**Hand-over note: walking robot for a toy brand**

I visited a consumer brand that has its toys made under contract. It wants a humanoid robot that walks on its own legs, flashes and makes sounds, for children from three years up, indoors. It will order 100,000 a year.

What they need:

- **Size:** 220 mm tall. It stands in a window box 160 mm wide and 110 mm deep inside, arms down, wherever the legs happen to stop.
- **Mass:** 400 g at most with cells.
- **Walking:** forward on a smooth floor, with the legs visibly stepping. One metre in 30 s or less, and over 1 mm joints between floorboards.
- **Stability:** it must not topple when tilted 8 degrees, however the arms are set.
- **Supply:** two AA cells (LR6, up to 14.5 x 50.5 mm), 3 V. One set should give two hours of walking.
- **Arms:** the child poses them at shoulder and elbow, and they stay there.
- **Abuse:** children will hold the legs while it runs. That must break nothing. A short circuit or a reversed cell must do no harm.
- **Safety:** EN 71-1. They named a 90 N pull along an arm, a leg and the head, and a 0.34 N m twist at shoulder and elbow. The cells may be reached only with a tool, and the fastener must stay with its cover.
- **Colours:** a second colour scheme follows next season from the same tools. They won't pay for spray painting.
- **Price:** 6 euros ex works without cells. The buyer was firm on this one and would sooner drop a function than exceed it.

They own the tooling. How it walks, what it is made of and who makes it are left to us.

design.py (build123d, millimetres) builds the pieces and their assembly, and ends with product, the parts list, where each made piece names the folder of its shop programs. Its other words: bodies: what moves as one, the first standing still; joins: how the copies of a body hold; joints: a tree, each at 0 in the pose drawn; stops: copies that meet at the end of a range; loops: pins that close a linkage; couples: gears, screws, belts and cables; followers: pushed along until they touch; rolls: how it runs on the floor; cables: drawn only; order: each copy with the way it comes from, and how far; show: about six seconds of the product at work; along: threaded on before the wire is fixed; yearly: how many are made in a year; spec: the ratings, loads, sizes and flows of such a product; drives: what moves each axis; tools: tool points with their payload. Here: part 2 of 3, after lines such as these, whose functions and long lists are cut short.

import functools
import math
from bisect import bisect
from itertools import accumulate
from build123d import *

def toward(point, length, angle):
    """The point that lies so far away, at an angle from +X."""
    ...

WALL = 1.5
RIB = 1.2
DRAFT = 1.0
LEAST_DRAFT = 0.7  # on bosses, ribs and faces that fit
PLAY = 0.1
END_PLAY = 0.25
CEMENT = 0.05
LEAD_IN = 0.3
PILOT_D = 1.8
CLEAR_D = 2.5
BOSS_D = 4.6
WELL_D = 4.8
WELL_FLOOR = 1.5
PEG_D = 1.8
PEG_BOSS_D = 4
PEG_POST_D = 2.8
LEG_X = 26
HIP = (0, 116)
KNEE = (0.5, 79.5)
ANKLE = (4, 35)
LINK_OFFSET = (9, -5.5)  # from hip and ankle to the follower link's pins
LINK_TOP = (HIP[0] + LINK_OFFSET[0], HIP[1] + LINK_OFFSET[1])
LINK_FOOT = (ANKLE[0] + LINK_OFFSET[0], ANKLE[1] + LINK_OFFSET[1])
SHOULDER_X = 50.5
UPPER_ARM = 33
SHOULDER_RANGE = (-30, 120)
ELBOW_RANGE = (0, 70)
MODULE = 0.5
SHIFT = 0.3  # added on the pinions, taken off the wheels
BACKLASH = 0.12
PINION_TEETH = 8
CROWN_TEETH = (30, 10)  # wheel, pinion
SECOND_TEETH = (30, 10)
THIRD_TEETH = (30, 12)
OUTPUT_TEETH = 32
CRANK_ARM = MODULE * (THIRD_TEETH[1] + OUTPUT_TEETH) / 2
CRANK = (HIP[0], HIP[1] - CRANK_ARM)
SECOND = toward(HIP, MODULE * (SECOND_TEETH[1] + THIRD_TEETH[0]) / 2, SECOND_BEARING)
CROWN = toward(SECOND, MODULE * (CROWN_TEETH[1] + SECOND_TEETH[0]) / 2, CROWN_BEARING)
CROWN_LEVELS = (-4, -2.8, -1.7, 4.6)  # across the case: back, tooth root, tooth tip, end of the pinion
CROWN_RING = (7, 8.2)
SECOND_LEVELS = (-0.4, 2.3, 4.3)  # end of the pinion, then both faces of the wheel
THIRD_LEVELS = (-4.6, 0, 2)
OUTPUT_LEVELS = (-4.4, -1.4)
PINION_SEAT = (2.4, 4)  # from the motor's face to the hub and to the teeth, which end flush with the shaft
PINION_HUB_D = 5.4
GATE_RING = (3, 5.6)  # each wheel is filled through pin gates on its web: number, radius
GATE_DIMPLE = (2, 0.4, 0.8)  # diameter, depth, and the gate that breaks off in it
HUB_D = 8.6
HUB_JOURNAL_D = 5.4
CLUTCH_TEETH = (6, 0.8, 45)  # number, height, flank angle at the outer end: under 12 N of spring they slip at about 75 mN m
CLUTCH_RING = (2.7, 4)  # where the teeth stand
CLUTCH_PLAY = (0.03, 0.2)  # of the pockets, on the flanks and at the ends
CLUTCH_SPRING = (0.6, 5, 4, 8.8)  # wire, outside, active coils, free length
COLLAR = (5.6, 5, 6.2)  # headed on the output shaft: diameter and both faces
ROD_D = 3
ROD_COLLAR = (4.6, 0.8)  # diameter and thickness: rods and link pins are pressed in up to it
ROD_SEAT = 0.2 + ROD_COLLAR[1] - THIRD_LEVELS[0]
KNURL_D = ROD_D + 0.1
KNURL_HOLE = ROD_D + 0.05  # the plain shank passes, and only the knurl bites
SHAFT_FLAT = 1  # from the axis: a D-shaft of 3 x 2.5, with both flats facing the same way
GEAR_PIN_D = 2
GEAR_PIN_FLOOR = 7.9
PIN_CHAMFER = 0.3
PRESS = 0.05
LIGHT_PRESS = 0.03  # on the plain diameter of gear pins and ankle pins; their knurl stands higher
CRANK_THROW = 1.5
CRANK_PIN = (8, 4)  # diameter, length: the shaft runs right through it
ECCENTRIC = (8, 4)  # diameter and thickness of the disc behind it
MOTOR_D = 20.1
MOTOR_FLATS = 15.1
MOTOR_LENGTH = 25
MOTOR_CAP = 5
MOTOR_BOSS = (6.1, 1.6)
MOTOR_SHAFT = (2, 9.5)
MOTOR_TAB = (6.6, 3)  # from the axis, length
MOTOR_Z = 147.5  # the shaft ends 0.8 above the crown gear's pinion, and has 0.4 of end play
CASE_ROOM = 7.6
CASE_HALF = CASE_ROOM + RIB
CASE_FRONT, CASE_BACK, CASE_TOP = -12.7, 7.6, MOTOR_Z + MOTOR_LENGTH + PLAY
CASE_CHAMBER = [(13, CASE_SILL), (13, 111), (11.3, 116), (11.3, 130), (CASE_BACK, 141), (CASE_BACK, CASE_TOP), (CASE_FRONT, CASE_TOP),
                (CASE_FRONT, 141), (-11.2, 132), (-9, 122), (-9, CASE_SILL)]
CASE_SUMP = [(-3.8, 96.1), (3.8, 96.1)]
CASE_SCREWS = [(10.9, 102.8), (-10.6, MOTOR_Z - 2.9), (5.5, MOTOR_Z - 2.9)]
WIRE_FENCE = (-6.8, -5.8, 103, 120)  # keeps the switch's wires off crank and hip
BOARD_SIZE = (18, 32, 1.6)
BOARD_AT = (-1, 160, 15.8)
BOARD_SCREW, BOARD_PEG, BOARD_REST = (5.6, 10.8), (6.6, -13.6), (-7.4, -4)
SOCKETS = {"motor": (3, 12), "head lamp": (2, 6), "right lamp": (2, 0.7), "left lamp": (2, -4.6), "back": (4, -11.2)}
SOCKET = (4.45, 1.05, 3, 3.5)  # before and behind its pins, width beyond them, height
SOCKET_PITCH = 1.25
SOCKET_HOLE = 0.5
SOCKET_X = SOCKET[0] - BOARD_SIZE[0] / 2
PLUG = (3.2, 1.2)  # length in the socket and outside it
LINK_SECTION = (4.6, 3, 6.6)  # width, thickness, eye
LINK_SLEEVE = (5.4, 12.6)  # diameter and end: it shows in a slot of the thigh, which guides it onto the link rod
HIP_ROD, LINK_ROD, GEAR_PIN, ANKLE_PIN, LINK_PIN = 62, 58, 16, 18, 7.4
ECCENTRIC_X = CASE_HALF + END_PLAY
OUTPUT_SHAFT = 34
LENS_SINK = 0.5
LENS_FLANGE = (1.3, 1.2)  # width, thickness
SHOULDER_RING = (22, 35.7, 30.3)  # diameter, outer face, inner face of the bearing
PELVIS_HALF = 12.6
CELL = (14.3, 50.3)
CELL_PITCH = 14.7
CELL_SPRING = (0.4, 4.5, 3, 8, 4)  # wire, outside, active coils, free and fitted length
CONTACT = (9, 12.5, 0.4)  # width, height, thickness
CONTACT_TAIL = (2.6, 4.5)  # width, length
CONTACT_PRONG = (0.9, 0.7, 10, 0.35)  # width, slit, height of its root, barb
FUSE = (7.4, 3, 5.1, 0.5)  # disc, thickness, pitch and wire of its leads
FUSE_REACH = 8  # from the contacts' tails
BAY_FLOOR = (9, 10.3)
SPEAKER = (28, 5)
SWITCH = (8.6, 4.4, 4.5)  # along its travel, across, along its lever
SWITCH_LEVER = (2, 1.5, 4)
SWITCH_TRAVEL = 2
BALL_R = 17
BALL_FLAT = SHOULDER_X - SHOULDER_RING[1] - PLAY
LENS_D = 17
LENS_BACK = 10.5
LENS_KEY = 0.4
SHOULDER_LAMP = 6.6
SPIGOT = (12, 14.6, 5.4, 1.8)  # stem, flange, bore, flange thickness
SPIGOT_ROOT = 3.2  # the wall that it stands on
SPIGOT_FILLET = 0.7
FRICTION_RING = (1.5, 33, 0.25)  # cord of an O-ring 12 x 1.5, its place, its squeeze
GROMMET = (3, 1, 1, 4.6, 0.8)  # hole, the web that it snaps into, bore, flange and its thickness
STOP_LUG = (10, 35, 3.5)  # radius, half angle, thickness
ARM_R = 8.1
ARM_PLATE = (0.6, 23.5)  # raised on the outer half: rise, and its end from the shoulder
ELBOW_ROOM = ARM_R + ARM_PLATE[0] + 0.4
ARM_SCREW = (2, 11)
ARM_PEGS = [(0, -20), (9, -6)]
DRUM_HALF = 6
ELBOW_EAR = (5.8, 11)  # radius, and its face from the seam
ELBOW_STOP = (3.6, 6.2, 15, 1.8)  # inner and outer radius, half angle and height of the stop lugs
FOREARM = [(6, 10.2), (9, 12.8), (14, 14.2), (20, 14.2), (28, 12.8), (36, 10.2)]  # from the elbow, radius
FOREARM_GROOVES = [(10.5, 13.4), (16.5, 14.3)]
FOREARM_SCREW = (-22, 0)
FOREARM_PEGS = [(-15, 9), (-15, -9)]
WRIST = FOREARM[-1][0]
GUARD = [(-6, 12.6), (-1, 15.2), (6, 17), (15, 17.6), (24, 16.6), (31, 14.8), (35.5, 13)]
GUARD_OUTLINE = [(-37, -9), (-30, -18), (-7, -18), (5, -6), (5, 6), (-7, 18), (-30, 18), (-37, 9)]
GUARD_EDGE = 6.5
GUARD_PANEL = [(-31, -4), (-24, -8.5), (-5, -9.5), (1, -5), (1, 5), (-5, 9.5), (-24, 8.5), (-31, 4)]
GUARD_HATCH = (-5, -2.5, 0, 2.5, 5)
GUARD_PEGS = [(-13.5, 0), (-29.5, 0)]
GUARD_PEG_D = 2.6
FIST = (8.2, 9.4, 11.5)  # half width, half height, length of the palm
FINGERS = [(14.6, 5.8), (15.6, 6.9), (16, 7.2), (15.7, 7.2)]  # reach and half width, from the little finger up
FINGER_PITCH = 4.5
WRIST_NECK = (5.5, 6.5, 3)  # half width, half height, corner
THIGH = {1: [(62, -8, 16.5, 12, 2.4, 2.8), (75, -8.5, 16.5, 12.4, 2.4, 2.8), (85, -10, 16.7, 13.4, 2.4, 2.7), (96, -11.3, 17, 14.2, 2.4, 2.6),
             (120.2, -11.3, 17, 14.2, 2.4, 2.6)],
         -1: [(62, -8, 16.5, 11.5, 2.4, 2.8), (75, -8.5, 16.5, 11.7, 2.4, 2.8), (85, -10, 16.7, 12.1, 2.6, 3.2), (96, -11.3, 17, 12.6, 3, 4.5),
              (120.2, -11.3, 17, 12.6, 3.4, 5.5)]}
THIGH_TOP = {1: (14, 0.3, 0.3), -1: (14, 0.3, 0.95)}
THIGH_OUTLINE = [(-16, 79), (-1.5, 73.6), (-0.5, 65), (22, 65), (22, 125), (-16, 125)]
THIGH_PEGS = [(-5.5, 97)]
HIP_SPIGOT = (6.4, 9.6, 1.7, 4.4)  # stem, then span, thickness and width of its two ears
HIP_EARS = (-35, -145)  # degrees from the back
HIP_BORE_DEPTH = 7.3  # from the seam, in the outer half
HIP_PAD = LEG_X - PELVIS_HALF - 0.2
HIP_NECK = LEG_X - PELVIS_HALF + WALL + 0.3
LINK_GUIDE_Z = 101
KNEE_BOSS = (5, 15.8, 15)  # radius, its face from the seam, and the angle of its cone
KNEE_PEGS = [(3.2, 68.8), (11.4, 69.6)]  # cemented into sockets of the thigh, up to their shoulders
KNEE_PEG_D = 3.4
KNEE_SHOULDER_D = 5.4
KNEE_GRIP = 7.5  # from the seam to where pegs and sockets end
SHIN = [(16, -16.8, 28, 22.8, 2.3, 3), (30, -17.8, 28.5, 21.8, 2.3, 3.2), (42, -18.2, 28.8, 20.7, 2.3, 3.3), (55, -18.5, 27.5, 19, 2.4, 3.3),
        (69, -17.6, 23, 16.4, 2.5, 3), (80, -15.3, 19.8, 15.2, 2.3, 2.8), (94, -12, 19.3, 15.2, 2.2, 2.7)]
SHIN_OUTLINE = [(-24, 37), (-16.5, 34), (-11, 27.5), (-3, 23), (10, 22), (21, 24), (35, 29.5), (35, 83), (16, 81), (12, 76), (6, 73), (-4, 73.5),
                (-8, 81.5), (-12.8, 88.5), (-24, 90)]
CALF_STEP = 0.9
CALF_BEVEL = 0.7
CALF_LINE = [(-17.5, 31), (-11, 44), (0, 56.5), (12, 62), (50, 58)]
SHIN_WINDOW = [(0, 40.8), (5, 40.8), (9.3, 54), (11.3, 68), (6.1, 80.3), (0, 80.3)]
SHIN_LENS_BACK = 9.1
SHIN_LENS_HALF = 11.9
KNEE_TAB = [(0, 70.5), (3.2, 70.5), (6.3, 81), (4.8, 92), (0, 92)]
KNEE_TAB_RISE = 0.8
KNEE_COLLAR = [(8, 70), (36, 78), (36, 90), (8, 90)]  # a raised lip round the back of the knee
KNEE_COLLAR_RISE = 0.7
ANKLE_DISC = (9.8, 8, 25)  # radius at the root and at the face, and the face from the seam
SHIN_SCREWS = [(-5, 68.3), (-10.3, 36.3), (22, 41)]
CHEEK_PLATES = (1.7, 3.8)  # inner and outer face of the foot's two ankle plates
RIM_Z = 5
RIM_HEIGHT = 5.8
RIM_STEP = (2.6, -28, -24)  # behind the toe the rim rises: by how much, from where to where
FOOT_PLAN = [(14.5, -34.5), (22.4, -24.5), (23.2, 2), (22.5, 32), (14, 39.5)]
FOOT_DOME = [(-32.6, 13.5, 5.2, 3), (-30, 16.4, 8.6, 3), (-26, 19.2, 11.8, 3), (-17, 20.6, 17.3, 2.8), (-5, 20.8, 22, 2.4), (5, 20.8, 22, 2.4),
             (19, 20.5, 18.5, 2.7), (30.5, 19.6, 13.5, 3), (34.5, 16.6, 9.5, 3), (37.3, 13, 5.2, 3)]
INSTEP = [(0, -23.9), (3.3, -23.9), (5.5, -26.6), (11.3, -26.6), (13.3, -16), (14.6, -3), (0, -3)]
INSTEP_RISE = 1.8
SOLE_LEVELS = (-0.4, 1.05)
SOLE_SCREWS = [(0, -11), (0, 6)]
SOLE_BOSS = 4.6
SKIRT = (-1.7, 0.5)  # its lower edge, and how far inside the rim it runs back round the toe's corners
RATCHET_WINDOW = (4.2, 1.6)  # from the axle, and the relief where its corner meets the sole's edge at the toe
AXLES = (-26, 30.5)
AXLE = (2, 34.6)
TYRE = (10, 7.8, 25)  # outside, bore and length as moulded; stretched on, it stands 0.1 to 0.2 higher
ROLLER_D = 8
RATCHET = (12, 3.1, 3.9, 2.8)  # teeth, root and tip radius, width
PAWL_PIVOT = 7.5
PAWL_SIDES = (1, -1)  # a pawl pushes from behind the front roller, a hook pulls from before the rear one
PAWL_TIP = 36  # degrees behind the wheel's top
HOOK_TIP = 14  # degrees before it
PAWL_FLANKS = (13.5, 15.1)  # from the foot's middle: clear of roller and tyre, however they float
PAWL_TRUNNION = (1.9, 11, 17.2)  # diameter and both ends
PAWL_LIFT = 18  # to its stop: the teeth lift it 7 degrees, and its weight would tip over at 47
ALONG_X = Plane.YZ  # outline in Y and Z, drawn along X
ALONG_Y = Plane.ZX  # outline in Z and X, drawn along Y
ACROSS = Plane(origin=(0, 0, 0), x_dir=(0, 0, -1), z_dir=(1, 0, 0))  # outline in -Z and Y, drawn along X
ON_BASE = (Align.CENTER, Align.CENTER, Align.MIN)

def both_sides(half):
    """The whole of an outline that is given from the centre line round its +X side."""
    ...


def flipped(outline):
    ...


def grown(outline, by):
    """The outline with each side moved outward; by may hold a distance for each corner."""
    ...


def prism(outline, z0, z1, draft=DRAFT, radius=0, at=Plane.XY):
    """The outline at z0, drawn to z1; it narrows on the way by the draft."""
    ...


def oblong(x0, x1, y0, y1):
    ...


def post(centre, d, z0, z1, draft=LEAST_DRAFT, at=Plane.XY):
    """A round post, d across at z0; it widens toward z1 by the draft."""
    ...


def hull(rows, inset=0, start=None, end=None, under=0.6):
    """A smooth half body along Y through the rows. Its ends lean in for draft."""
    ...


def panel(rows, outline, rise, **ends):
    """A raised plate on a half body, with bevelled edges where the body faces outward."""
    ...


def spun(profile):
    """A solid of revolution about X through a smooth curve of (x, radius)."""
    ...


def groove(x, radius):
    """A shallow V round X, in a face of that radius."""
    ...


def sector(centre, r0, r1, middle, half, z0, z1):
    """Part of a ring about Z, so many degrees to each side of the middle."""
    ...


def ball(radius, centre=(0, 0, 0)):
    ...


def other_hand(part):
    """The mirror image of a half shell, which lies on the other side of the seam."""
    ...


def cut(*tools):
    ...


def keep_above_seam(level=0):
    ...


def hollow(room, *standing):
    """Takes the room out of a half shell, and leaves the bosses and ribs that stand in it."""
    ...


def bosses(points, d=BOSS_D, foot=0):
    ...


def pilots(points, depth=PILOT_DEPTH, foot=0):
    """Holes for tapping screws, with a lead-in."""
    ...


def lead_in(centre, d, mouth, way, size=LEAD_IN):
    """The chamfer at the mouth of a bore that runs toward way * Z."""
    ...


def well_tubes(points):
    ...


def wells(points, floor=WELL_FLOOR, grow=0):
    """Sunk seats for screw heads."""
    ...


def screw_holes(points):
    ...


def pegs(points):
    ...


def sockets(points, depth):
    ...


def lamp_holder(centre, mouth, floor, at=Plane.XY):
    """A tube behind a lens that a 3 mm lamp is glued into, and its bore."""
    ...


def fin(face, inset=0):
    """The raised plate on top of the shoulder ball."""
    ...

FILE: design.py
@functools.cache
def upper_arm_form(face, inset=0):
    r = ARM_R - inset
    with BuildPart() as form:
        add(Solid.make_cylinder(r, UPPER_ARM, Plane((0, -UPPER_ARM, 0), (0, 0, -1), (0, 1, 0))))
        add(post((0, -UPPER_ARM), 2 * r + 0.3, -1, DRUM_HALF - inset, -DRAFT))
        cut(prism(oblong(-20, 20, -60, ARM_R + 0.6 + inset - UPPER_ARM), DRUM_HALF - inset, 20, -10))
        add([ball(BALL_R - inset), fin(face, inset)])
        if face > 0 and not inset:  # the plate runs straight to the seam
            rise, end = ARM_PLATE
            along = Plane((0, 0, 0), (0, 0, -1), (0, -1, 0))
            add([post((0, 0), 2 * (r + rise), 0, end - 1, 0, along), post((0, 0), 2 * (r + rise), end - 1, end, -40, along)])
        if face < 0:
            split(bisect_by=Plane.XY.offset(BALL_FLAT - inset), keep=Keep.BOTTOM)
    return form.part


def lens_window(grow=0):
    return post((0, 0), LENS_D + 2 * PLAY + grow, -BALL_R - 3, -LENS_BACK - 0.1, 0, ALONG_X)


def upper_arm_half(face, *standing):
    with BuildPart() as half:
        add(upper_arm_form(face))
        cut(Rot(0, 0, 90) * groove(0, BALL_R))  # panel line round the ball
        catch = prism(oblong(PLAY - LENS_KEY - LENS_BACK, 3 - LENS_BACK, -RIB / 2, RIB / 2), LENS_D / 2 - 1.5, 20, -LEAST_DRAFT)
        hollow(upper_arm_form(face, WALL), catch, *bosses(ARM_PEGS, PEG_BOSS_D if face > 0 else PEG_POST_D), *standing)
        cut(lens_window(), post((0, -UPPER_ARM), BOSS_D + 0.4, 0, 10, 0))
        r0, r1, span, high = ELBOW_STOP
        add(sector((0, -UPPER_ARM), r0, r1, 270 - sum(ELBOW_RANGE) / 2, span, DRUM_HALF - 0.5, DRUM_HALF + high))
    return half.part


@functools.cache
def upper_arm_outer():
    with BuildPart() as arm:
        add(upper_arm_half(1, *bosses([ARM_SCREW])))
        cut(*pilots([ARM_SCREW]), *sockets(ARM_PEGS, 6))
    return arm.part


@functools.cache
def upper_arm_inner():
    stem, flange, bore, thick = SPIGOT
    neck = SHOULDER_X - SHOULDER_RING[2] + PLAY
    middle = 180 + sum(SHOULDER_RANGE) / 2  # the lug points forward in the middle of the range
    with BuildPart() as arm:
        add(upper_arm_half(-1, *well_tubes([ARM_SCREW]), post((0, 0), 2 * BALL_R - 10, BALL_FLAT - SPIGOT_ROOT, BALL_FLAT)))
        add([post((0, 0), 2 * STOP_LUG[0] + 0.2, BALL_FLAT, BALL_FLAT - 1.4), post((0, 0), stem, BALL_FLAT - 0.5, neck, 0)])
        fillet([edge for edge in arm.edges().filter_by(GeomType.CIRCLE) if math.isclose(edge.radius, stem / 2)
                and math.isclose(edge.arc_center.Z, BALL_FLAT)], SPIGOT_FILLET)
        add([post((0, 0), flange, neck, neck + thick, 0), sector((0, 0), bore / 2 + 1, STOP_LUG[0], middle, STOP_LUG[1], neck, neck + STOP_LUG[2])])
        cut(post((0, 0), bore, neck + thick - GROMMET[1], BALL_FLAT - SPIGOT_ROOT - 1, 1.5), post((0, 0), GROMMET[0], neck, neck + thick + 1, 0))
        cut(*wells([ARM_SCREW]), *screw_holes([ARM_SCREW]))
        add(pegs(ARM_PEGS))
    return arm.part


def make_left_upper_arm_outer():
    return upper_arm_outer()


def make_right_upper_arm_outer():
    return other_hand(upper_arm_outer())


def make_left_upper_arm_inner():
    return other_hand(upper_arm_inner())


def make_right_upper_arm_inner():
    return upper_arm_inner()


def make_shoulder_lens():
    r, edge, crown = LENS_D / 2, math.sqrt(BALL_R**2 - (LENS_D / 2) ** 2), BALL_R + 0.6
    top = LENS_BACK + LENS_FLANGE[1]
    with BuildPart() as lens:
        with BuildSketch(Plane.XZ):
            with BuildLine():
                Polyline((r - 1.5, edge - 0.8), (r - 1.35, LENS_BACK), (r + 1.5, LENS_BACK), (r + 1.5, top), (r, top), (r - 0.06, edge))
                TangentArc((0, crown), (r - 0.06, edge), tangent=(1, 0))
                Line((0, crown), (0, crown - WALL))
                TangentArc((0, crown - WALL), (r - 1.5, edge - 0.8), tangent=(1, 0))
            make_face()
        revolve(axis=Axis.Z)
        with Locations((r, 0, LENS_BACK), (-r, 0, LENS_BACK)):  # notches for the catch ribs
            Box(4, RIB + 0.3, 2 * LENS_KEY, mode=Mode.SUBTRACT)
        tube, bore = lamp_holder((0, 0), SHOULDER_LAMP, crown - WALL + 0.2)
        add(tube)
        cut(bore)
    return lens.part


@functools.cache
def forearm_form(inset=0):
    with BuildPart() as form:
        add(spun([(-s, r - 1.05 * inset) for s, r in FOREARM[::-1]]))
        if inset:
            add(prism(oblong(inset - WRIST, -ELBOW_ROOM - inset, -20, 20), -1, 20), mode=Mode.INTERSECT)
    return form.part


def elbow_gap(grow=0):
    """Room for the upper arm's end, at the full bend either way up."""
    r, tilt = ELBOW_ROOM + grow, 90 - ELBOW_RANGE[1]
    nose = toward((0, 0), r / math.cos(math.radians(tilt)), 180)
    up, down = toward(nose, 25, 90 - tilt), toward(nose, 25, tilt - 90)
    return prism([nose, down, (15, down[1]), (15, up[1]), up], -1, DRUM_HALF + grow, LEAST_DRAFT, radius=r - 1)


def elbow_track(grow=0):
    """The recess in each ear that the upper arm's lug runs in; its ends are the elbow's stops."""
    r0, r1, span, high = ELBOW_STOP
    half = span + (ELBOW_RANGE[1] - ELBOW_RANGE[0]) / 2 + 0.3
    return sector((0, 0), r0 - 0.2 - grow, r1 + 0.2 + grow, 180, half + 10 * grow, DRUM_HALF - 1, DRUM_HALF + high + 0.2 + grow)


def wrist_outline(grow=0):
    return oblong(-WRIST_NECK[0] - grow, WRIST_NECK[0] + grow, -WRIST_NECK[1] - grow, WRIST_NECK[1] + grow)


def wrist_window(grow=0):
    return prism(wrist_outline(PLAY + grow), -WRIST - 3, WALL + 1 - WRIST, 0, WRIST_NECK[2], ACROSS)


def forearm_half(*standing):
    radius, out = ELBOW_EAR
    with BuildPart() as half:
        add(forearm_form() & prism(oblong(-WRIST, 0, -20, 20), 0, 20, LEAST_DRAFT))
        cut(*[groove(-s, r) for s, r in FOREARM_GROOVES])
        with BuildSketch(Plane.XY.offset(DRUM_HALF)):
            with Locations((-4, 0)):
                SlotCenterToCenter(8, 2 * radius)
        extrude(amount=out - DRUM_HALF - 1.5, taper=3)
        add(post((0, 0), 2 * radius - 0.8, out - 2, out, -12))
        cut(elbow_gap())
        hollow(forearm_form(WALL), *standing)
        cut(wrist_window(), elbow_track())
    return half.part


def make_forearm_outer():
    tip = 0.3 - DRUM_HALF  # short of the inner ear, so that the screw squeezes the upper arm
    with BuildPart() as arm:
        add(forearm_half(*well_tubes([FOREARM_SCREW]), *bosses(FOREARM_PEGS, PEG_POST_D)))
        add([post((0, 0), BOSS_D, tip, DRUM_HALF + 0.5), *pegs(FOREARM_PEGS)])
        cut(*pilots([(0, 0)], 11, tip), *wells([FOREARM_SCREW]), *screw_holes([FOREARM_SCREW]), post((0, 0), WELL_D, DRUM_HALF + 2, 15))
        cut(*[post(p, GUARD_PEG_D + PLAY, 8, 20, 0) for p in GUARD_PEGS])
    return arm.part


def make_forearm_inner():
    with BuildPart() as arm:
        add(forearm_half(*bosses([FOREARM_SCREW]), *bosses(FOREARM_PEGS, PEG_BOSS_D)))
        cut(*pilots([FOREARM_SCREW]), *sockets(FOREARM_PEGS, 7), *wells([(0, 0)], DRUM_HALF + WELL_FLOOR), *screw_holes([(0, 0)]))
    return other_hand(arm.part)


@functools.cache
def guard_form(inset=0):
    return spun([(-s, r - inset) for s, r in GUARD[::-1]])


def guard_room(inset=WALL):
    """Open at both ends, where the forearm passes."""
    return spun([(-s, r - inset) for s, r in ((38, 11.6), *GUARD[-2:0:-1], (-7, 12))])


def make_guard():
    with BuildPart() as guard:
        add(guard_form())
        add(guard_form(-0.5) & prism(GUARD_PANEL, 8, 25, 3, radius=4))
        cut(*[prism(oblong(-7, -1.5, y - 0.55, y + 0.55), 8, 25, -LEAST_DRAFT) - guard_form(-0.1) for y in GUARD_HATCH])
        add(prism(GUARD_OUTLINE, GUARD_EDGE, 25, 2, radius=5), mode=Mode.INTERSECT)
        stems = [post(p, GUARD_PEG_D, 9.5, 20, 0) for p in GUARD_PEGS]
        shoulders = [post(p, GUARD_PEG_D + 1.6, 9.5, 20, 0) - forearm_form(-CEMENT) for p in GUARD_PEGS]
        cut(guard_room().cut(*stems, *shoulders))
    return guard.part


@functools.cache
def fist():
    """Z points from the wrist to the knuckles; the thumb lies at -X."""
    wide, tall, long = FIST
    neck = -WALL - 2 * PLAY
    with BuildPart() as hand:
        add(prism(oblong(-wide, wide, -tall, tall), 0, long, 2, radius=4))
        fillet(hand.edges().group_by(Axis.Z)[-1], 2.6)
        for k, (reach, half) in enumerate(FINGERS):
            y = (k - 2) * FINGER_PITCH
            with BuildPart() as finger:
                add(prism(oblong(-half - 0.7 * (k > 0), half, y + 0.12, y + FINGER_PITCH - 0.12), 5, reach, 2, radius=1.9))
                fillet(finger.edges().group_by(Axis.Z)[-1], 1.4)
        with BuildPart() as thumb:
            add(prism(oblong(-wide - 2.6, -4, 3.4, tall - 0.5), 0, long, 2, radius=2.2))
            fillet(thumb.edges().group_by(Axis.Z)[-1], 1.6)
        add(prism(wrist_outline(), 5, long + 1.8, 4, WRIST_NECK[2]))  # web between the fingers
        add(prism(wrist_outline(), 0, neck, 0, WRIST_NECK[2]))
        add(prism(wrist_outline(RIB), neck, neck - RIB, 0, WRIST_NECK[2] + RIB))
        cut(prism(wrist_outline(-RIB), neck - RIB - 0.5, long + 0.8, LEAST_DRAFT, 2))
    return hand.part


def make_left_fist():
    return fist()


def make_right_fist():
    return fist().mirror(Plane.YZ)


# Legs


@functools.cache
def thigh_form(face, inset=0):
    return hull(THIGH[face], inset, end=THIGH_TOP[face])


def thigh_outline():
    return prism(THIGH_OUTLINE, -2, 30, radius=2)


def knee_boss():
    radius, out, cone = KNEE_BOSS
    return post(KNEE, 2 * radius, out, 6, cone)


def thigh_half(face, *standing):
    gap = LINK_SECTION[1] / 2 + 0.3
    with BuildPart() as half:
        add((thigh_form(face) + knee_boss()) & thigh_outline())
        cut(post(KNEE, 2 * KNEE_BOSS[0] - 3.4, KNEE_BOSS[1] - 0.8, 20, 20))
        guide = prism(oblong(4, 20, LINK_GUIDE_Z - RIB / 2, LINK_GUIDE_Z + RIB / 2), gap, 20, -LEAST_DRAFT)
        hollow(thigh_form(face, WALL), guide, *bosses([HIP], ROD_D + 2.6, 0 if face > 0 else 7),
               *bosses(THIGH_PEGS, PEG_BOSS_D if face > 0 else PEG_POST_D), *bosses(KNEE_PEGS, KNEE_PEG_D + 2 * RIB, KNEE_GRIP), *standing)
        cut(*[post(p, KNEE_PEG_D + CEMENT, KNEE_GRIP - 2, 20) for p in KNEE_PEGS])
    return half.part


def crank_pocket(grow=0):
    """The upright slot that the crank pin works in. Its floor ties the jaws together and keeps the eccentric on its shaft."""
    half, floor = (CRANK_PIN[0] + PLAY) / 2 + grow, LEG_X - ECCENTRIC_X - ECCENTRIC[1] - CRANK_PIN[1] - 0.4 - grow
    long = half + CRANK_THROW + 0.15
    return prism(oblong(-half, half, CRANK[1] - long, CRANK[1] + long), floor, 20, -LEAST_DRAFT, radius=half - 0.2)


def link_slot():
    """The slot that the follower link's sleeve swings in."""
    lean = math.degrees(math.atan2(LINK_OFFSET[1], LINK_OFFSET[0])) + 90
    with BuildPart() as slot:
        with BuildSketch(Plane.XY.offset(7)):
            with Locations(LINK_TOP):
                SlotCenterToCenter(2 * math.hypot(*LINK_OFFSET) * CRANK_THROW / CRANK_ARM, LINK_SLEEVE[0] + 0.6, rotation=lean)
        extrude(amount=8)
    return slot.part


@functools.cache
def thigh_outer():
    with BuildPart() as thigh:
        add(thigh_half(1, *bosses([KNEE])))
        cut(*pilots([KNEE], 12), *sockets(THIGH_PEGS, 8), post(HIP, ROD_D + PLAY / 2, HIP_BORE_DEPTH, -1), lead_in(HIP, ROD_D + 2 * PLAY, 0, 1))
    return thigh.part


def hip_ears(z0, z1, grow=0):
    """The two ears that hook behind the pelvis wall; drawn lower, the windows that the mould forms them through."""
    stem, span, _, wide = HIP_SPIGOT
    blade = prism(oblong(0, span / 2 + grow, -wide / 2 - grow, wide / 2 + grow), z1, z0,
                  -LEAST_DRAFT) - post((0, 0), stem - 0.1 - grow / 4, z1 + 1, z0 - 1, -LEAST_DRAFT)
    return [Pos(*HIP) * Rot(0, 0, angle) * blade for angle in HIP_EARS]


@functools.cache
def thigh_inner():
    stem, _, thick, _ = HIP_SPIGOT
    with BuildPart() as thigh:
        add(thigh_half(-1, *well_tubes([KNEE]), crank_pocket(RIB)))
        add([post(HIP, stem + 0.8, HIP_PAD, HIP_PAD - 2.7), post(HIP, stem, HIP_NECK + thick, HIP_PAD), *hip_ears(HIP_NECK, HIP_NECK + thick)])
        cut(*wells([KNEE]), *screw_holes([KNEE]), crank_pocket(), link_slot(), *hip_ears(5, HIP_NECK, PLAY))
        cut(post(HIP, ROD_D + PLAY, HIP_NECK + thick, 0), lead_in(HIP, ROD_D, HIP_NECK + thick, -1, 0.5))
        add(pegs(THIGH_PEGS))
    return thigh.part


def make_left_thigh_outer():
    return thigh_outer()


def make_right_thigh_outer():
    return other_hand(thigh_outer())


def make_left_thigh_inner():
    return other_hand(thigh_inner())


def make_right_thigh_inner():
    return thigh_inner()

@functools.cache
def shin_form(inset=0):
    return hull(SHIN, inset)


def shin_outline():
    return prism(SHIN_OUTLINE, -2, 30, radius=3)


def calf_fence(grow=0):
    """What lies under the line where the shin's armour overlaps the calf."""

    def outline(z):
        out = grow + (z - 16) * CALF_BEVEL
        curve = Edge.make_spline([Vector(x - out, y + out / 2, z) for x, y in CALF_LINE])
        corners = [curve @ 1, Vector(CALF_LINE[-1][0] - out, 5, z), Vector(CALF_LINE[0][0] - 4 - out, 5, z), curve @ 0]
        return Wire([curve, *(Edge.make_line(a, b) for a, b in zip(corners, corners[1:]))])

    return Solid.make_loft([outline(-3), outline(26)], ruled=True)


def through_shin_front(half, grow=0):
    """An outline on the shin's front, drawn back through its wall."""
    return prism(grown(both_sides(half), grow), -30, -SHIN_LENS_BACK, 0, at=ACROSS)


@functools.cache
def shin_room(inset=WALL):
    return (shin_form(inset) - calf_fence(inset)) + shin_form(inset + CALF_STEP - 0.2)


def shin_half(face, *standing):
    root, tip, out = ANKLE_DISC
    with BuildPart() as half:
        add(shin_form())
        cut(calf_fence())
        add(shin_form(CALF_STEP))
        room = shin_room()
        if face > 0:
            add(post(ANKLE, 2 * root, out - 2, 15, DRAFT))
            with Locations((*ANKLE, out - 2)):
                Cone(root, tip, 2, align=ON_BASE)
            cut(post(ANKLE, 2 * tip - 5, out - 0.9, out + 1, 30))
            room += post(ANKLE, 2 * (root - 2), out - 0.9 - WALL, 12, DRAFT)
        cut(through_shin_front(SHIN_WINDOW))
        add((shin_form(-KNEE_TAB_RISE) & through_shin_front(KNEE_TAB)) - shin_form(LENS_SINK))
        add(shin_form(-KNEE_COLLAR_RISE) & prism(KNEE_COLLAR, -2, 30))
        add(shin_outline(), mode=Mode.INTERSECT)
        knee_pegs = [post(p, KNEE_PEG_D, KNEE_GRIP + 0.5, 25) + post(p, KNEE_PEG_D, KNEE_GRIP + 0.5, KNEE_GRIP, -35)
                     + (post(p, KNEE_SHOULDER_D, KNEE_GRIP, 25) - thigh_form(face, -CEMENT)) for p in KNEE_PEGS]
        hollow(room, *bosses([ANKLE], ROD_D + 2.6, CHEEK_PLATES[1] + 0.2), *knee_pegs, *standing)
        bore, floor = (ROD_D + PLAY, ANKLE_PIN / 2 + END_PLAY) if face > 0 else (ROD_D - LIGHT_PRESS, ANKLE_PIN / 2)
        cut(post(ANKLE, bore, floor, 0, 0), post(ANKLE, PILOT_D, 17, 0), lead_in(ANKLE, bore - PLAY, CHEEK_PLATES[1] + 0.2, 1))
    return half.part


@functools.cache
def shin_outer():
    with BuildPart() as shin:
        add(shin_half(1, *bosses(SHIN_SCREWS)))
        cut(*pilots(SHIN_SCREWS, 10))
    return shin.part


@functools.cache
def shin_inner():
    with BuildPart() as shin:
        add(shin_half(-1, *well_tubes(SHIN_SCREWS)))
        cut(*wells(SHIN_SCREWS), *screw_holes(SHIN_SCREWS))
    return shin.part


def make_left_shin_outer():
    return shin_outer()


def make_right_shin_outer():
    return other_hand(shin_outer())


def make_left_shin_inner():
    return other_hand(shin_inner())


def make_right_shin_inner():
    return shin_inner()


def make_shin_lens():
    with BuildPart() as lens:
        add(shin_form(WALL + CEMENT) & through_shin_front(SHIN_WINDOW, LENS_FLANGE[0]))
        add(shin_form(LENS_SINK + CEMENT) & through_shin_front(SHIN_WINDOW, -PLAY))
        cut(shin_form(WALL + CEMENT + LENS_FLANGE[1]))
        split(bisect_by=Plane.XY.offset(SHIN_LENS_HALF), keep=Keep.BOTTOM)
        keep_above_seam()
        mirror(about=Plane.XY)
    return lens.part


# Feet. X and Y are the robot's own; Z = 0 is the foot of the rim, level with the axles.

WHEEL_END = TYRE[2] / 2 + 0.2
RATCHET_END = WHEEL_END + RATCHET[3]


def foot_plan(inset=0):
    return grown(FOOT_PLAN + flipped(FOOT_PLAN), -inset)


@functools.cache
def foot_form(inset=0):
    with BuildPart() as form:
        add(prism(foot_plan(inset), -0.2 - inset / 10, RIM_HEIGHT - inset, 3, radius=8 - inset))
        if not inset:
            fillet(form.edges().group_by(Axis.Z)[-1], 1.3)
        rise, start, end = RIM_STEP
        with BuildPart() as welt:
            add(prism(foot_plan(inset + 0.3), 1, RIM_HEIGHT + rise - inset, 3, radius=7.7 - inset))
            if not inset:
                fillet(welt.edges().group_by(Axis.Z)[-1], 1.1)
            split(bisect_by=Plane((0, start, RIM_HEIGHT - 1.2 * inset), z_dir=(0, rise, start - end)))
        add(hull(FOOT_DOME, inset, under=-1))
    return form.part


def ankle_holes():
    return [post((y, z - RIM_Z), d, -12, 12, 0, ALONG_X) for (y, z), d in ((ANKLE, ROD_D + PLAY), (LINK_FOOT, KNURL_HOLE))]


def pawl_stop(axle, way):
    """A rib over the pawl, where its back comes up at full lift: it can't tip over, however the toy is turned"""
    pivot = Vector(way * PAWL_PIVOT, 0)
    back = max((pivot + (Vector(p) - pivot).rotate(Axis.Z, -way * PAWL_LIFT) for p in pawl_outline(way)), key=lambda p: p.Y)
    return prism(oblong(PAWL_FLANKS[0] - 0.3, RATCHET_END + 0.8, axle + back.X - 0.8, axle + back.X + 0.8), back.Y + 0.01, 25, -LEAST_DRAFT)


def make_foot():
    (ankle_y, ankle_z), (link_y, link_z) = [(y, z - RIM_Z) for y, z in (ANKLE, LINK_FOOT)]
    cheek = [(ankle_y - 5.5, 19), (link_y + 4.5, 18), (link_y + 3.6, link_z + 2.6), (ankle_y + 2, ankle_z + 4), (ankle_y - 3.8, ankle_z + 4)]
    with BuildPart() as foot:
        add(foot_form())
        add(panel(FOOT_DOME, both_sides(INSTEP), INSTEP_RISE))
        for side in (1, -1):
            add(prism(cheek, side * (CHEEK_PLATES[0] - 0.5), side * (CHEEK_PLATES[1] + 0.5), 0, 2.5, ALONG_X)
                & prism(oblong(side * CHEEK_PLATES[0], side * CHEEK_PLATES[1], -10, 30), 17, 40, LEAST_DRAFT))
        cut(*ankle_holes())
        keepers = []  # they shut the sole's slots over axles and pawls
        for y, way in zip(AXLES, PAWL_SIDES):
            for x, first in ((RATCHET_END + 0.3, -1.5), (-RATCHET_END - 0.3 - RIB, -1.5), (WHEEL_END - 0.4 - RIB, PAWL_PIVOT - 1.5)):
                keepers.append(prism(oblong(x, x + RIB, y + way * first, y + way * (PAWL_PIVOT + 1.5)), SOLE_LEVELS[1], 25, -LEAST_DRAFT))
        hollow(foot_form(WALL), *bosses(SOLE_SCREWS, foot=SOLE_BOSS), *keepers, *map(pawl_stop, AXLES, PAWL_SIDES))
        cut(*pilots(SOLE_SCREWS, 10, SOLE_BOSS))
    return foot.part


def make_sole():
    """Only its toe shows."""
    under, top = SOLE_LEVELS
    r, lug, (reach, relief) = TYRE[0] / 2 + 0.6, AXLE[1] / 2 + PLAY, RATCHET_WINDOW
    with BuildPart() as sole:
        add(prism(foot_plan(WALL + 0.2), under, top, 0, radius=8 - WALL))
        edge, inset = SKIRT  # the skirt before the front roller ties the toe bar to both lugs of the axle
        add(prism(foot_plan(inset), under, edge, 2, radius=8 - inset)
            & prism(oblong(-lug - 1, lug + 1, AXLES[0] - r - 1.1, AXLES[0] - AXLE[0]), under, edge, 2))
        for y, way in zip(AXLES, PAWL_SIDES):
            pivot = y + way * PAWL_PIVOT
            add([prism(oblong(x0, x1, y + way * y0, y + way * y1), under, -2.2, 2)
                 for x0, x1, y0, y1 in ((-lug - 1, -WHEEL_END, -2.2, 2.2), (WHEEL_END, lug + 1, -2.2, 2.2),
                                        (WHEEL_END - 3, lug + 1, PAWL_PIVOT - 2.2, PAWL_PIVOT + 2.2))])
            with BuildSketch(Plane.XY.offset(-5)):
                Polygon(*[(x, y + way * v) for x, v in ((-WHEEL_END - 0.2, -r), (WHEEL_END + 0.1, -r), (WHEEL_END + 0.1, -reach),
                                                        (RATCHET_END + 0.2, -reach), (RATCHET_END + 0.2, PAWL_PIVOT + 2.6),
                                                        (WHEEL_END - 0.2, PAWL_PIVOT + 2.6), (WHEEL_END - 0.2, r), (-WHEEL_END - 0.2, r))][::way],
                        align=None)
            extrude(amount=10, mode=Mode.SUBTRACT)
            cut(prism(oblong(-lug, lug, y - AXLE[0] / 2 - 0.03, y + AXLE[0] / 2 + 0.03), -AXLE[0] / 2, 3, 0))
            cut(prism(oblong(PAWL_TRUNNION[1] - 0.15, PAWL_TRUNNION[2] + 0.15, pivot - 1.1, pivot + 1.1), -1.1, 3, 0))
        cut(post((RATCHET_END + 0.2, AXLES[0] - reach), relief, under, top + 1))
        for p in SOLE_SCREWS:
            add(post(p, WELL_D + 2 * RIB, SOLE_BOSS, 0, DRAFT))
            cut(post(p, WELL_D, SOLE_BOSS - WELL_FLOOR, -2), *screw_holes([p]))
    return sole.part


def make_wheel():
    """A roller with ratchet teeth at one end; Z is its axis, Y is up and X to the back."""
    teeth, root, tip, _ = RATCHET
    with BuildPart() as wheel:
        add([post((0, 0), ROLLER_D, end, 0) for end in (-WHEEL_END, WHEEL_END)])  # drafted alike from both ends, so that it runs straight
        with BuildSketch(Plane.XY.offset(WHEEL_END)):
            steps = [90 - PAWL_TIP + 2 + 360 * k / teeth for k in range(teeth)]
            Polygon(*[toward((0, 0), r, a + turn) for a in steps for r, turn in ((root, 0), (tip, 0), (tip, 4))], align=None)
        extrude(amount=RATCHET[3])
        cut(*[post((0, 0), AXLE[0] + 1.5 * PLAY, 0, end) for end in (-20, 20)])
    return wheel.part


def make_tyre():
    with BuildPart() as tyre:
        Cylinder(TYRE[0] / 2, TYRE[2])
        Hole(TYRE[1] / 2)
    return tyre.part


def pawl_outline(way):
    """From the pivot to the tip, about the wheel's axis: a pawl that pushes (1) or a hook that pulls (-1)."""
    root, over, back = RATCHET[1] + 0.06, RATCHET[2] + 0.4, RATCHET[2] + 2.4
    if way > 0:
        tip, brow = (toward((0, 0), r, 90 - PAWL_TIP) for r in (root, over + 0.3))
        return [tip, (4.2, 1.9), (PAWL_PIVOT - 1, -0.8), (PAWL_PIVOT + 1, 1.4), (4.6, 3.7), brow]
    tip = 90 + HOOK_TIP
    hook = [(root, tip), (over - 0.2, tip - 20), (back - 0.9, tip - 20), (back, tip), (back + 0.5, 130)]
    throat = [(over + 0.3, 150), (over + 0.1, 126), (over, tip)]
    hook, throat = ([toward((0, 0), *p) for p in part] for part in (hook, throat))
    return [*hook, (-PAWL_PIVOT - 1, 1.4), (1 - PAWL_PIVOT, -0.8), *throat]


def pawl(way):
    """Its origin is the wheel's axis; its weight lays the tip on the ratchet"""
    with BuildPart() as catch:
        with BuildSketch(Plane.XY.offset(PAWL_FLANKS[0])):
            with Locations((way * PAWL_PIVOT, 0)):
                Circle(1.8)
            Polygon(*pawl_outline(way), align=None)
        extrude(amount=PAWL_FLANKS[1] - PAWL_FLANKS[0])
        add(post((way * PAWL_PIVOT, 0), *PAWL_TRUNNION, 0))
    return catch.part


def make_pawl():
    return pawl(PAWL_SIDES[0])


def make_hook_pawl():
    return pawl(PAWL_SIDES[1])


def make_follower_link():
    """It lies parallel to the leg and keeps the sole level. Its origin is the lower eye; the sleeve points to the pelvis"""
    (wide, thick, eye), (sleeve, end), top = LINK_SECTION, LINK_SLEEVE, (0, math.dist(LINK_TOP, LINK_FOOT))
    with BuildPart() as link:
        with BuildSketch(Plane.XY.offset(-thick / 2)):
            SlotCenterPoint((0, top[1] / 2), top, wide)
            with Locations((0, 0), top):
                Circle(eye / 2)
        extrude(amount=thick)
        add(post(top, sleeve, end, 0))
        cut(post((0, 0), ROD_D + PLAY, -thick, thick, 0), post(top, ROD_D + PLAY, -thick / 2, end), lead_in(top, ROD_D, end, -1, 0.65))
    return link.part


# Gearbox, all of it. Gears are built about Z, at their level across the case.


def gear(teeth, shift, z0, z1):
    """A spur gear with involute flanks at 20 degrees; one tooth points along +X."""
    pitch, pressure = MODULE * teeth / 2, math.radians(20)
    base, root, tip = pitch * math.cos(pressure), pitch - MODULE * (1.25 - shift), pitch + MODULE * (min(1, 0.6 + teeth / 40) + shift)
    thick = MODULE * (math.pi / 2 + 2 * shift * math.tan(pressure)) - BACKLASH / 2

    def half_angle(r):
        lean = math.acos(min(base / r, 1))
        return math.degrees(thick / 2 / pitch + math.tan(pressure) - pressure - math.tan(lean) + lean)

    edges, step = [], 360 / teeth
    radii = (max(root, base), (max(root, base) + tip) / 2, tip)
    for k in range(teeth):
        rise, fall = ([toward((0, 0), r, k * step + way * half_angle(r)) for r in radii[::-way]] for way in (-1, 1))
        gap = [toward((0, 0), root, a) for a in (k * step + half_angle(root), (k + 1) * step - half_angle(root))]
        walk = [fall[-1], *(gap if root < base - 0.05 else []), toward((0, 0), radii[0], (k + 1) * step - half_angle(radii[0]))]
        edges += [Edge.make_three_point_arc(*rise), Edge.make_line(rise[-1], fall[0]), Edge.make_three_point_arc(*fall),
                  *(Edge.make_line(a, b) for a, b in zip(walk, walk[1:]))]
    return Pos(0, 0, z0) * Solid.extrude(Face(Wire(edges)), (0, 0, z1 - z0))


def make_pinion():
    with BuildPart() as pinion:
        add(post((0, 0), PINION_HUB_D, *PINION_SEAT, 0))
        add(gear(PINION_TEETH, SHIFT + 0.2, PINION_SEAT[1], MOTOR_SHAFT[1]))
        Hole((MOTOR_SHAFT[0] - 0.04) / 2)
        cut(lead_in((0, 0), MOTOR_SHAFT[0] - PLAY, PINION_SEAT[0], 1))
    return pinion.part


def make_crown_gear():
    back, root, tip, end = CROWN_LEVELS
    with BuildPart() as crown:
        add(post((0, 0), 2 * CROWN_RING[1] + 0.2, back, root, 0))
        tooth = prism([(-0.47, root - 0.1), (0.47, root - 0.1), (0.1, tip), (-0.1, tip)], *CROWN_RING, 0, at=ALONG_X)
        with PolarLocations(0, CROWN_TEETH[0]):
            add(tooth)
        add(gear(CROWN_TEETH[1], SHIFT, root, end))
        Hole((GEAR_PIN_D + PLAY) / 2)
        cut(post((0, 0), GEAR_PIN_D, back + 1.2, back, 15))  # lead-in
    return crown.part


def gate_points():
    return [toward((0, 0), GATE_RING[1], 360 * k / GATE_RING[0]) for k in range(GATE_RING[0])]


def gate_dimples(face):
    """Each gate breaks off under the wheel's face."""
    d, deep, gate = GATE_DIMPLE
    return [post(p, d, face - deep, face + 1, 10) - post(p, gate, face - PLAY, face - 1, 10) for p in gate_points()]


def compound_gear(teeth, levels, bore):
    with BuildPart() as wheel:
        add(gear(teeth[0], -SHIFT, *levels[1:]))
        add(gear(teeth[1], SHIFT, *levels[:2]))
        Hole((bore + PLAY) / 2)
        cut(*gate_dimples(levels[2]))
    return wheel.part


def make_second_gear():
    return compound_gear(SECOND_TEETH, SECOND_LEVELS, GEAR_PIN_D)


def make_third_gear():
    return compound_gear(THIRD_TEETH, THIRD_LEVELS, ROD_D)


def clutch_teeth(play=0, end_play=0):
    """Their flanks run toward the axis and their ends round it, so that nothing catches as they ride up."""
    (count, high, flank), (inner, outer), foot = CLUTCH_TEETH, CLUTCH_RING, OUTPUT_LEVELS[0]
    half = 0.4 + high / math.tan(math.radians(flank))
    outline = grown([(-half, foot), (-half, foot - 0.3), (half, foot - 0.3), (half, foot), (0.4, foot + high), (-0.4, foot + high)], play)
    wedge = Solid.make_loft([Wire.make_polygon([(x, y * x / outer, z) for y, z in outline]) for x in (inner - 1, outer + 1)], ruled=True)
    tooth = wedge & sector((0, 0), inner - end_play, outer + end_play, 0, 180 / count, foot - 1, foot + 2 * high)
    return [Rot(0, 0, 360 * k / count) * tooth for k in range(count)]


def make_output_gear():
    with BuildPart() as wheel:
        add(gear(OUTPUT_TEETH, -SHIFT, *OUTPUT_LEVELS))
        Hole((ROD_D + PLAY) / 2)
        cut(*clutch_teeth(*CLUTCH_PLAY), *gate_dimples(OUTPUT_LEVELS[1]))
    return wheel.part


def shaft_bore(mouth, end):
    """A press fit on the D-shaft, with the flat toward +X. Behind the lead-in a ledge stops on the end of the shaft's flat."""
    with BuildPart() as bore:
        add(post((0, 0), ROD_D - PRESS, mouth, end, 0))
        split(bisect_by=Plane.YZ.offset(SHAFT_FLAT - PRESS / 2), keep=Keep.BOTTOM)
        add(lead_in((0, 0), ROD_D + 0.02, mouth, math.copysign(1, end - mouth)))
    return bore.part


def make_clutch_hub():
    """Its journal runs in the right half of the case."""
    with BuildPart() as hub:
        add(post((0, 0), HUB_JOURNAL_D, -ECCENTRIC_X, END_PLAY - CASE_ROOM, 0))
        chamfer(hub.edges().group_by(Axis.Z)[0], 0.25)
        add(post((0, 0), HUB_D, END_PLAY - CASE_ROOM, OUTPUT_LEVELS[0], 0))
        add(clutch_teeth())
        cut(shaft_bore(OUTPUT_LEVELS[0], -ECCENTRIC_X - 1))
    return hub.part


def coil(wire, outside, length):
    with BuildPart() as spring:
        Cylinder(outside / 2, length, align=ON_BASE)
        Hole(outside / 2 - wire)
    return spring.part


def make_clutch_spring():
    return coil(*CLUTCH_SPRING[:2], COLLAR[1] - OUTPUT_LEVELS[1])


def make_eccentric():
    """Z = 0 is its face toward the case. The crank pin lies toward +Y, square to the flat, so that the two can only go on half a turn apart."""
    d, thick = ECCENTRIC
    with BuildPart() as eccentric:
        add(post((0, 0), d, thick, 0, -LEAST_DRAFT))
        add(post((0, CRANK_THROW), CRANK_PIN[0], thick, thick + CRANK_PIN[1], -LEAST_DRAFT))
        chamfer(eccentric.edges().group_by(Axis.Z)[-1], 0.4)
        cut(prism(oblong(-d, d, -d, 0.4 - d / 2), -1, thick + 0.5, LEAST_DRAFT))  # a flat sinks the gate
        cut(shaft_bore(0, thick + CRANK_PIN[1] + 1), post((0, 3.6), 1.4, thick + RIB, thick + CRANK_PIN[1] + 1))  # the thick side is cored out
    return eccentric.part


def case_chamber(side):
    """The right half has a sump for the output gear; the left leaves room for the switch."""
    return CASE_CHAMBER + CASE_SUMP * (side < 0)


def motor_notches(grow=0):
    half = MOTOR_TAB[0] + 0.9 + grow
    return [prism(oblong(CROWN[0] - half, CROWN[0] + half, CASE_TOP - 1, CASE_TOP + 3), -1, MOTOR_BOSS[0] / 2 + 0.2 + grow, 0),
            post((0, CROWN[0]), MOTOR_BOSS[0] + PLAY + grow, MOTOR_Z - 3, MOTOR_Z + 1, 0, ALONG_Y)]


def case_half(side):
    seats = {1: [(CROWN, CROWN_LEVELS[3] + 0.2), (SECOND, SECOND_LEVELS[2] + 0.2), (HIP, 5.2), (LINK_TOP, 5.2), (CRANK, COLLAR[2] + END_PLAY)],
             -1: [(CROWN, 0.2 - CROWN_LEVELS[0]), (SECOND, 4.8), (HIP, ROD_SEAT), (LINK_TOP, ROD_SEAT)]}[side]
    with BuildPart() as half:
        add(prism(grown(case_chamber(side), RIB + 0.1), 0, CASE_HALF, LEAST_DRAFT, radius=2.2))
        if side > 0:  # covers the other half's sump
            add(prism(grown([CASE_CHAMBER[0], CASE_CHAMBER[-1], *CASE_SUMP], RIB - 0.2), 0, RIB, 0, radius=1))
        shelf = prism(oblong(CASE_FRONT - 1, CASE_BACK + 1, MOTOR_Z - RIB, MOTOR_Z - 0.07), 0, 12, -LEAST_DRAFT)
        hubs = [post(p, 4.4 if p in (CROWN, SECOND) else 5.4, level, 12) for p, level in seats]
        centre, d, level, beside = (HIP, ROD_D, THIRD_LEVELS[2], SECOND) if side > 0 else (SECOND, GEAR_PIN_D, -SECOND_LEVELS[0], CROWN)
        hubs.append(post(centre, d + 2.3, level + 0.2, 6) - post(beside, 19.4, 7, 0))  # half a hub reaches past the next gear and takes the end play
        hollow(prism(grown(case_chamber(side), 0.1), -1, CASE_ROOM, LEAST_DRAFT, radius=1), shelf, *hubs, *bosses(CASE_SCREWS))
        cut(*motor_notches(), post(centre, d + 2 * PLAY, 4.7, 0))
        pin, pin_end, rod = (GEAR_PIN_D + PLAY, 12, ROD_D + PLAY) if side > 0 else (GEAR_PIN_D - LIGHT_PRESS, GEAR_PIN_FLOOR, KNURL_HOLE)
        for p, level in seats:
            d, end = (pin, pin_end) if p in (CROWN, SECOND) else (rod, 12)
            cut(post(p, d, 1, end, 0), *[lead_in(p, d - PLAY, level, 1)] * (p != centre))
        if side < 0:
            cut(post(CRANK, HUB_JOURNAL_D + 1.5 * PLAY, 1, 12, 0))
    return half.part


def board_point(hole):
    return BOARD_AT[0] + hole[0], BOARD_AT[1] + hole[1]


def make_gearbox_left():
    with BuildPart() as case:
        add(case_half(1))
        cut(*pilots(CASE_SCREWS, 7.8))
        add(prism(oblong(*WIRE_FENCE), PELVIS_HALF - WALL - 0.4, CASE_HALF - 0.3, -DRAFT))
        add([post(board_point(BOARD_SCREW), BOSS_D, BOARD_AT[2], CASE_HALF - 0.3),
             *[post(board_point(p), d, BOARD_AT[2], CASE_HALF - 0.3) for p, d in ((BOARD_PEG, PEG_BOSS_D), (BOARD_REST, PEG_POST_D))]])
        add(post(board_point(BOARD_PEG), PEG_D, BOARD_AT[2], BOARD_AT[2] + 2, 0))
        cut(post(board_point(BOARD_SCREW), PILOT_D - 0.1, CASE_HALF, 20))
    return case.part


def make_gearbox_right():
    with BuildPart() as case:
        add(case_half(-1))
        cut(*[post(p, CLEAR_D - PLAY, CASE_HALF + 1, -1) for p in CASE_SCREWS])
    return other_hand(case.part)


def pin_profile(d, length, *bands):
    """Radius and Z along a headed pin with chamfered ends. A band is a knurl, collar or head: (diameter, from, to)."""
    r, half = d / 2, length / 2
    points = [(0, -half), (r - PIN_CHAMFER, -half), (r, PIN_CHAMFER - half)]
    for band, z0, z1 in bands:
        step = [(r, z0)] if points[-1] != (r, z0) else []
        points = (points if step else points[:-1]) + step + [(band / 2, z0), (band / 2, z1), (r, z1)]
    if points[-1][1] > half:
        return [*points[:-1], (0, points[-1][1])]
    return [*points, (r, half - PIN_CHAMFER), (r - PIN_CHAMFER, half), (0, half)]


def pin(*sizes):
    with BuildPart() as rod:
        with BuildSketch(Plane.XZ):
            Polygon(*pin_profile(*sizes), align=None)
        revolve(axis=Axis.Z)
    return rod.part


ROD_BANDS = [(KNURL_D, -CASE_HALF, -ROD_SEAT), (ROD_COLLAR[0], -ROD_SEAT, ROD_COLLAR[1] - ROD_SEAT)]
LINK_PIN_HEAD = LINK_PIN / 2 + 0.02
LINK_PIN_BANDS = [(KNURL_D, CHEEK_PLATES[0] + 0.2, LINK_PIN_HEAD), (ROD_COLLAR[0], LINK_PIN_HEAD, LINK_PIN_HEAD + ROD_COLLAR[1])]
SHAFT_FLATS = [(OUTPUT_LEVELS[0] - LEAD_IN, -OUTPUT_SHAFT), (ECCENTRIC_X + LEAD_IN, OUTPUT_SHAFT)]


def make_output_shaft():
    """It is round where the output gear slips and where it runs in the case."""
    with BuildPart() as shaft:
        add(pin(ROD_D, OUTPUT_SHAFT, COLLAR))
        cut(*[prism(oblong(SHAFT_FLAT, ROD_D, -ROD_D, ROD_D), *flat, 0) for flat in SHAFT_FLATS])
    return shaft.part


def make_hip_rod():
    return pin(ROD_D, HIP_ROD, *ROD_BANDS)


def make_link_rod():
    return pin(ROD_D, LINK_ROD, *ROD_BANDS)


def make_gear_pin():
    return pin(GEAR_PIN_D, GEAR_PIN)


def make_ankle_pin():
    return pin(ROD_D, ANKLE_PIN)


def make_link_pin():
    return pin(ROD_D, LINK_PIN, *LINK_PIN_BANDS)


def make_axle():
    return pin(*AXLE)




def contact_outline():
    """A plate that stands on the bay's floor (Y = 0). A springy prong on each side hooks under the floor; the tail takes a wire."""
    (wide, slit, root, barb), high, half = CONTACT_PRONG, CONTACT[1], CONTACT[0] / 2
    floor, edge = BAY_FLOOR[0] - BAY_FLOOR[1] - 0.03, half - 0.02
    foot = [(0, -CONTACT_TAIL[1]), (CONTACT_TAIL[0] / 2, -CONTACT_TAIL[1]), (CONTACT_TAIL[0] / 2, 0)]
    prong = [(half - wide, root), (half - wide, floor - 2), (half - 0.3, floor - 2), (edge + barb, floor), (edge, floor)]
    return both_sides([*foot, (half - wide - slit, 0), (half - wide - slit, root), *prong, (edge, high - 1), (half - 1, high), (0, high)])


def make_cell_contact():
    with BuildPart() as plate:
        with BuildSketch():
            Polygon(*contact_outline(), align=None)
        extrude(amount=CONTACT[2])
    return plate.part


def make_cell_spring():
    return coil(*CELL_SPRING[:2], CELL_SPRING[4])


def make_fuse():
    """Its leads are spread to the tails of two contacts, and end along X at Y = 0."""
    disc, thick, pitch, lead = FUSE
    with BuildPart() as fuse:
        with Locations((0, FUSE_REACH)):
            Cylinder(disc / 2, thick)
        fillet(fuse.edges().filter_by(GeomType.CIRCLE), 1)
        for way in (1, -1):
            with BuildLine() as path:
                FilletPolyline((way * pitch / 2, FUSE_REACH - 1), (way * pitch / 2, 3), (way * (pitch / 2 + 3), 0), (way * (CELL_PITCH / 2 + 1), 0),
                               radius=1)
            with BuildSketch(Plane(path.line @ 0, z_dir=path.line % 0)):
                Circle(lead / 2)
            sweep(path=path.line)
    return fuse.part


def way_offsets(ways):
    """Where a socket's pins lie along Y, from pin 1 down."""
    return [((ways - 1) / 2 - k) * SOCKET_PITCH for k in range(ways)]


def socket_pins(name):
    ways, y = SOCKETS[name]
    return [(SOCKET_X, y + offset) for offset in way_offsets(ways)]


def make_board():
    """The bare board; its sockets stand 3.5 mm high on the outer face"""
    with BuildPart() as board:
        with BuildSketch():
            Rectangle(*BOARD_SIZE[:2])
            with Locations(BOARD_SCREW):
                Circle(CLEAR_D / 2, mode=Mode.SUBTRACT)
            with Locations(BOARD_PEG):
                Circle(PEG_D / 2 + PLAY, mode=Mode.SUBTRACT)
            with Locations(*[point for name in SOCKETS for point in socket_pins(name)]):
                Circle(SOCKET_HOLE / 2, mode=Mode.SUBTRACT)
        extrude(amount=BOARD_SIZE[2])
    return board.part


def plug_nose(ways, tight=0):
    """What enters the socket. A rib on top keys it, and its sides are a friction lock."""
    half, mouth, high = way_offsets(ways)[0] + SOCKET[2] / 2 - 0.6 + tight / 2, -SOCKET[0], SOCKET[3]
    return [prism(oblong(mouth, mouth + PLUG[0], -half, half), 0.5, high - 0.5, 0),
            prism(oblong(mouth, mouth + PLUG[0] - 1, 0.3, 1), high - 0.5, high, 0)]


def socket(ways):
    """It stands on Z = 0 with its pins along Y; the mouth faces -X."""
    half = way_offsets(ways)[0] + SOCKET[2] / 2
    with BuildPart() as body:
        add(prism(oblong(-SOCKET[0], SOCKET[1], -half, half), 0, SOCKET[3], 0))
        cut(*plug_nose(ways))
        add([post((0, y), 0.32, 0, -2.3, 0) for y in way_offsets(ways)])
    return body.part


def plug(ways):
    half = way_offsets(ways)[0] + SOCKET[2] / 2
    with BuildPart() as body:
        add(prism(oblong(-SOCKET[0] - PLUG[1], -SOCKET[0], -half, half), 0.15, SOCKET[3], 0))
        add(plug_nose(ways, PRESS))
    return body.part


def make_lamp_socket():
    return socket(SOCKETS["head lamp"][0])


def make_motor_socket():
    return socket(SOCKETS["motor"][0])


def make_back_socket():
    return socket(SOCKETS["back"][0])


def make_lamp_plug():
    return plug(SOCKETS["head lamp"][0])


def make_motor_plug():
    return plug(SOCKETS["motor"][0])


def make_back_plug():
    return plug(SOCKETS["back"][0])


def make_cell():
    with BuildPart() as cell:
        Cylinder(CELL[0] / 2, CELL[1] - 1.2, align=ON_BASE)
        chamfer(cell.edges().filter_by(GeomType.CIRCLE), 0.4)
        Cylinder(2.55, CELL[1], align=ON_BASE)
    return cell.part


def make_friction_ring():
    with BuildPart() as o_ring:
        Torus((SPIGOT[0] + FRICTION_RING[0]) / 2, FRICTION_RING[0] / 2)
    return o_ring.part


def make_grommet():
    """The web that it snaps into lies above Z = 0. Its bore is stretched round the pair of wires."""
    hole, web, bore, flange, thick = GROMMET
    with BuildPart() as grommet:
        add([post((0, 0), flange, -thick, 0, 0), post((0, 0), hole, 0, web, 0), post((0, 0), flange - 0.6, web, web + thick, -30)])
        Hole(bore / 2)
    return grommet.part


def make_lamp():
    with BuildPart() as lamp:
        Cylinder(1.9, 1, align=ON_BASE)
        Cylinder(1.5, 3.66, align=ON_BASE)
        with Locations((0, 0, 3.66)):
            Sphere(1.5)
        with Locations((1.25, 0, -2), (-1.25, 0, -2)):
            Box(0.5, 0.5, 4)
    return lamp.part

def make_motor():
    with BuildPart() as motor:
        for less, top, length in ((0, 0, MOTOR_LENGTH - MOTOR_CAP), (1, MOTOR_CAP - MOTOR_LENGTH, MOTOR_CAP)):
            with BuildSketch(Plane.XY.offset(top)):
                Circle((MOTOR_D - less) / 2)
                Rectangle(MOTOR_D, MOTOR_FLATS - less, mode=Mode.INTERSECT)
            extrude(amount=-length)
        fillet(motor.faces().sort_by(Axis.Z)[-1].edges(), 0.9)
        add([post((0, 0), MOTOR_BOSS[0], 0, MOTOR_BOSS[1], 0), post((0, 0), MOTOR_BOSS[0], -MOTOR_LENGTH, -MOTOR_LENGTH - 1.5, 0)])
        Cylinder(MOTOR_SHAFT[0] / 2 + 0.02, 5.2, mode=Mode.SUBTRACT)
        with Locations(*[(way * MOTOR_TAB[0], 0, -MOTOR_LENGTH - MOTOR_TAB[1]) for way in (1, -1)]):
            Box(0.4, 2, MOTOR_TAB[1], align=ON_BASE)
    return motor.part


def make_motor_shaft():
    with BuildPart() as shaft:
        add(post((0, 0), MOTOR_SHAFT[0], -2.5, MOTOR_SHAFT[1], 0))
        chamfer(shaft.edges().group_by(Axis.Z)[-1], 0.2)
    return shaft.part


def make_speaker():
    """The rim's front lies on Z = 0, the magnet toward -Z and the solder pads toward -Y."""
    r = SPEAKER[0] / 2
    with BuildPart() as speaker:
        with BuildSketch(Plane.XZ):
            Polygon((0, -0.9), (4.8, -2), (r - 2.8, -0.6), (r - 2, -0.6), (r - 2, 0), (r, 0), (r, -1.1), (r - 2.3, -1.1), (r - 2.6, -3.1),
                    (6.75, -3.1), (6.75, -SPEAKER[1]), (0, -SPEAKER[1]), align=None)
        revolve(axis=Axis.Z)
        with Locations((0, -8.9, -3.4)):
            Box(5.2, 3.6, 0.6)
    return speaker.part


def make_switch():
    """It slides along X; the lever points to +Z from Z = 0, the pins of both poles to +Y. Each wire is soldered across both poles."""
    long, wide, high = SWITCH
    with BuildPart() as body:
        with Locations((0, 0, -high / 2)):
            Box(long, wide, high)
        Box(SWITCH_LEVER[0] + SWITCH_TRAVEL + 0.2, SWITCH_LEVER[1] + 0.2, 2, mode=Mode.SUBTRACT)
        with Locations((0, wide / 2 + 1, -high / 2)), GridLocations(2, 0, 3, 1), Locations((0, 0, 0.5), (0, 0, -0.5)):
            Box(0.6, 3, 0.3)
    return body.part


def make_switch_lever():
    with BuildPart() as lever:
        with Locations((SWITCH_TRAVEL / 2, 0, -0.95)):
            Box(*SWITCH_LEVER[:2], SWITCH_LEVER[2] + 0.95, align=ON_BASE)
    return lever.part
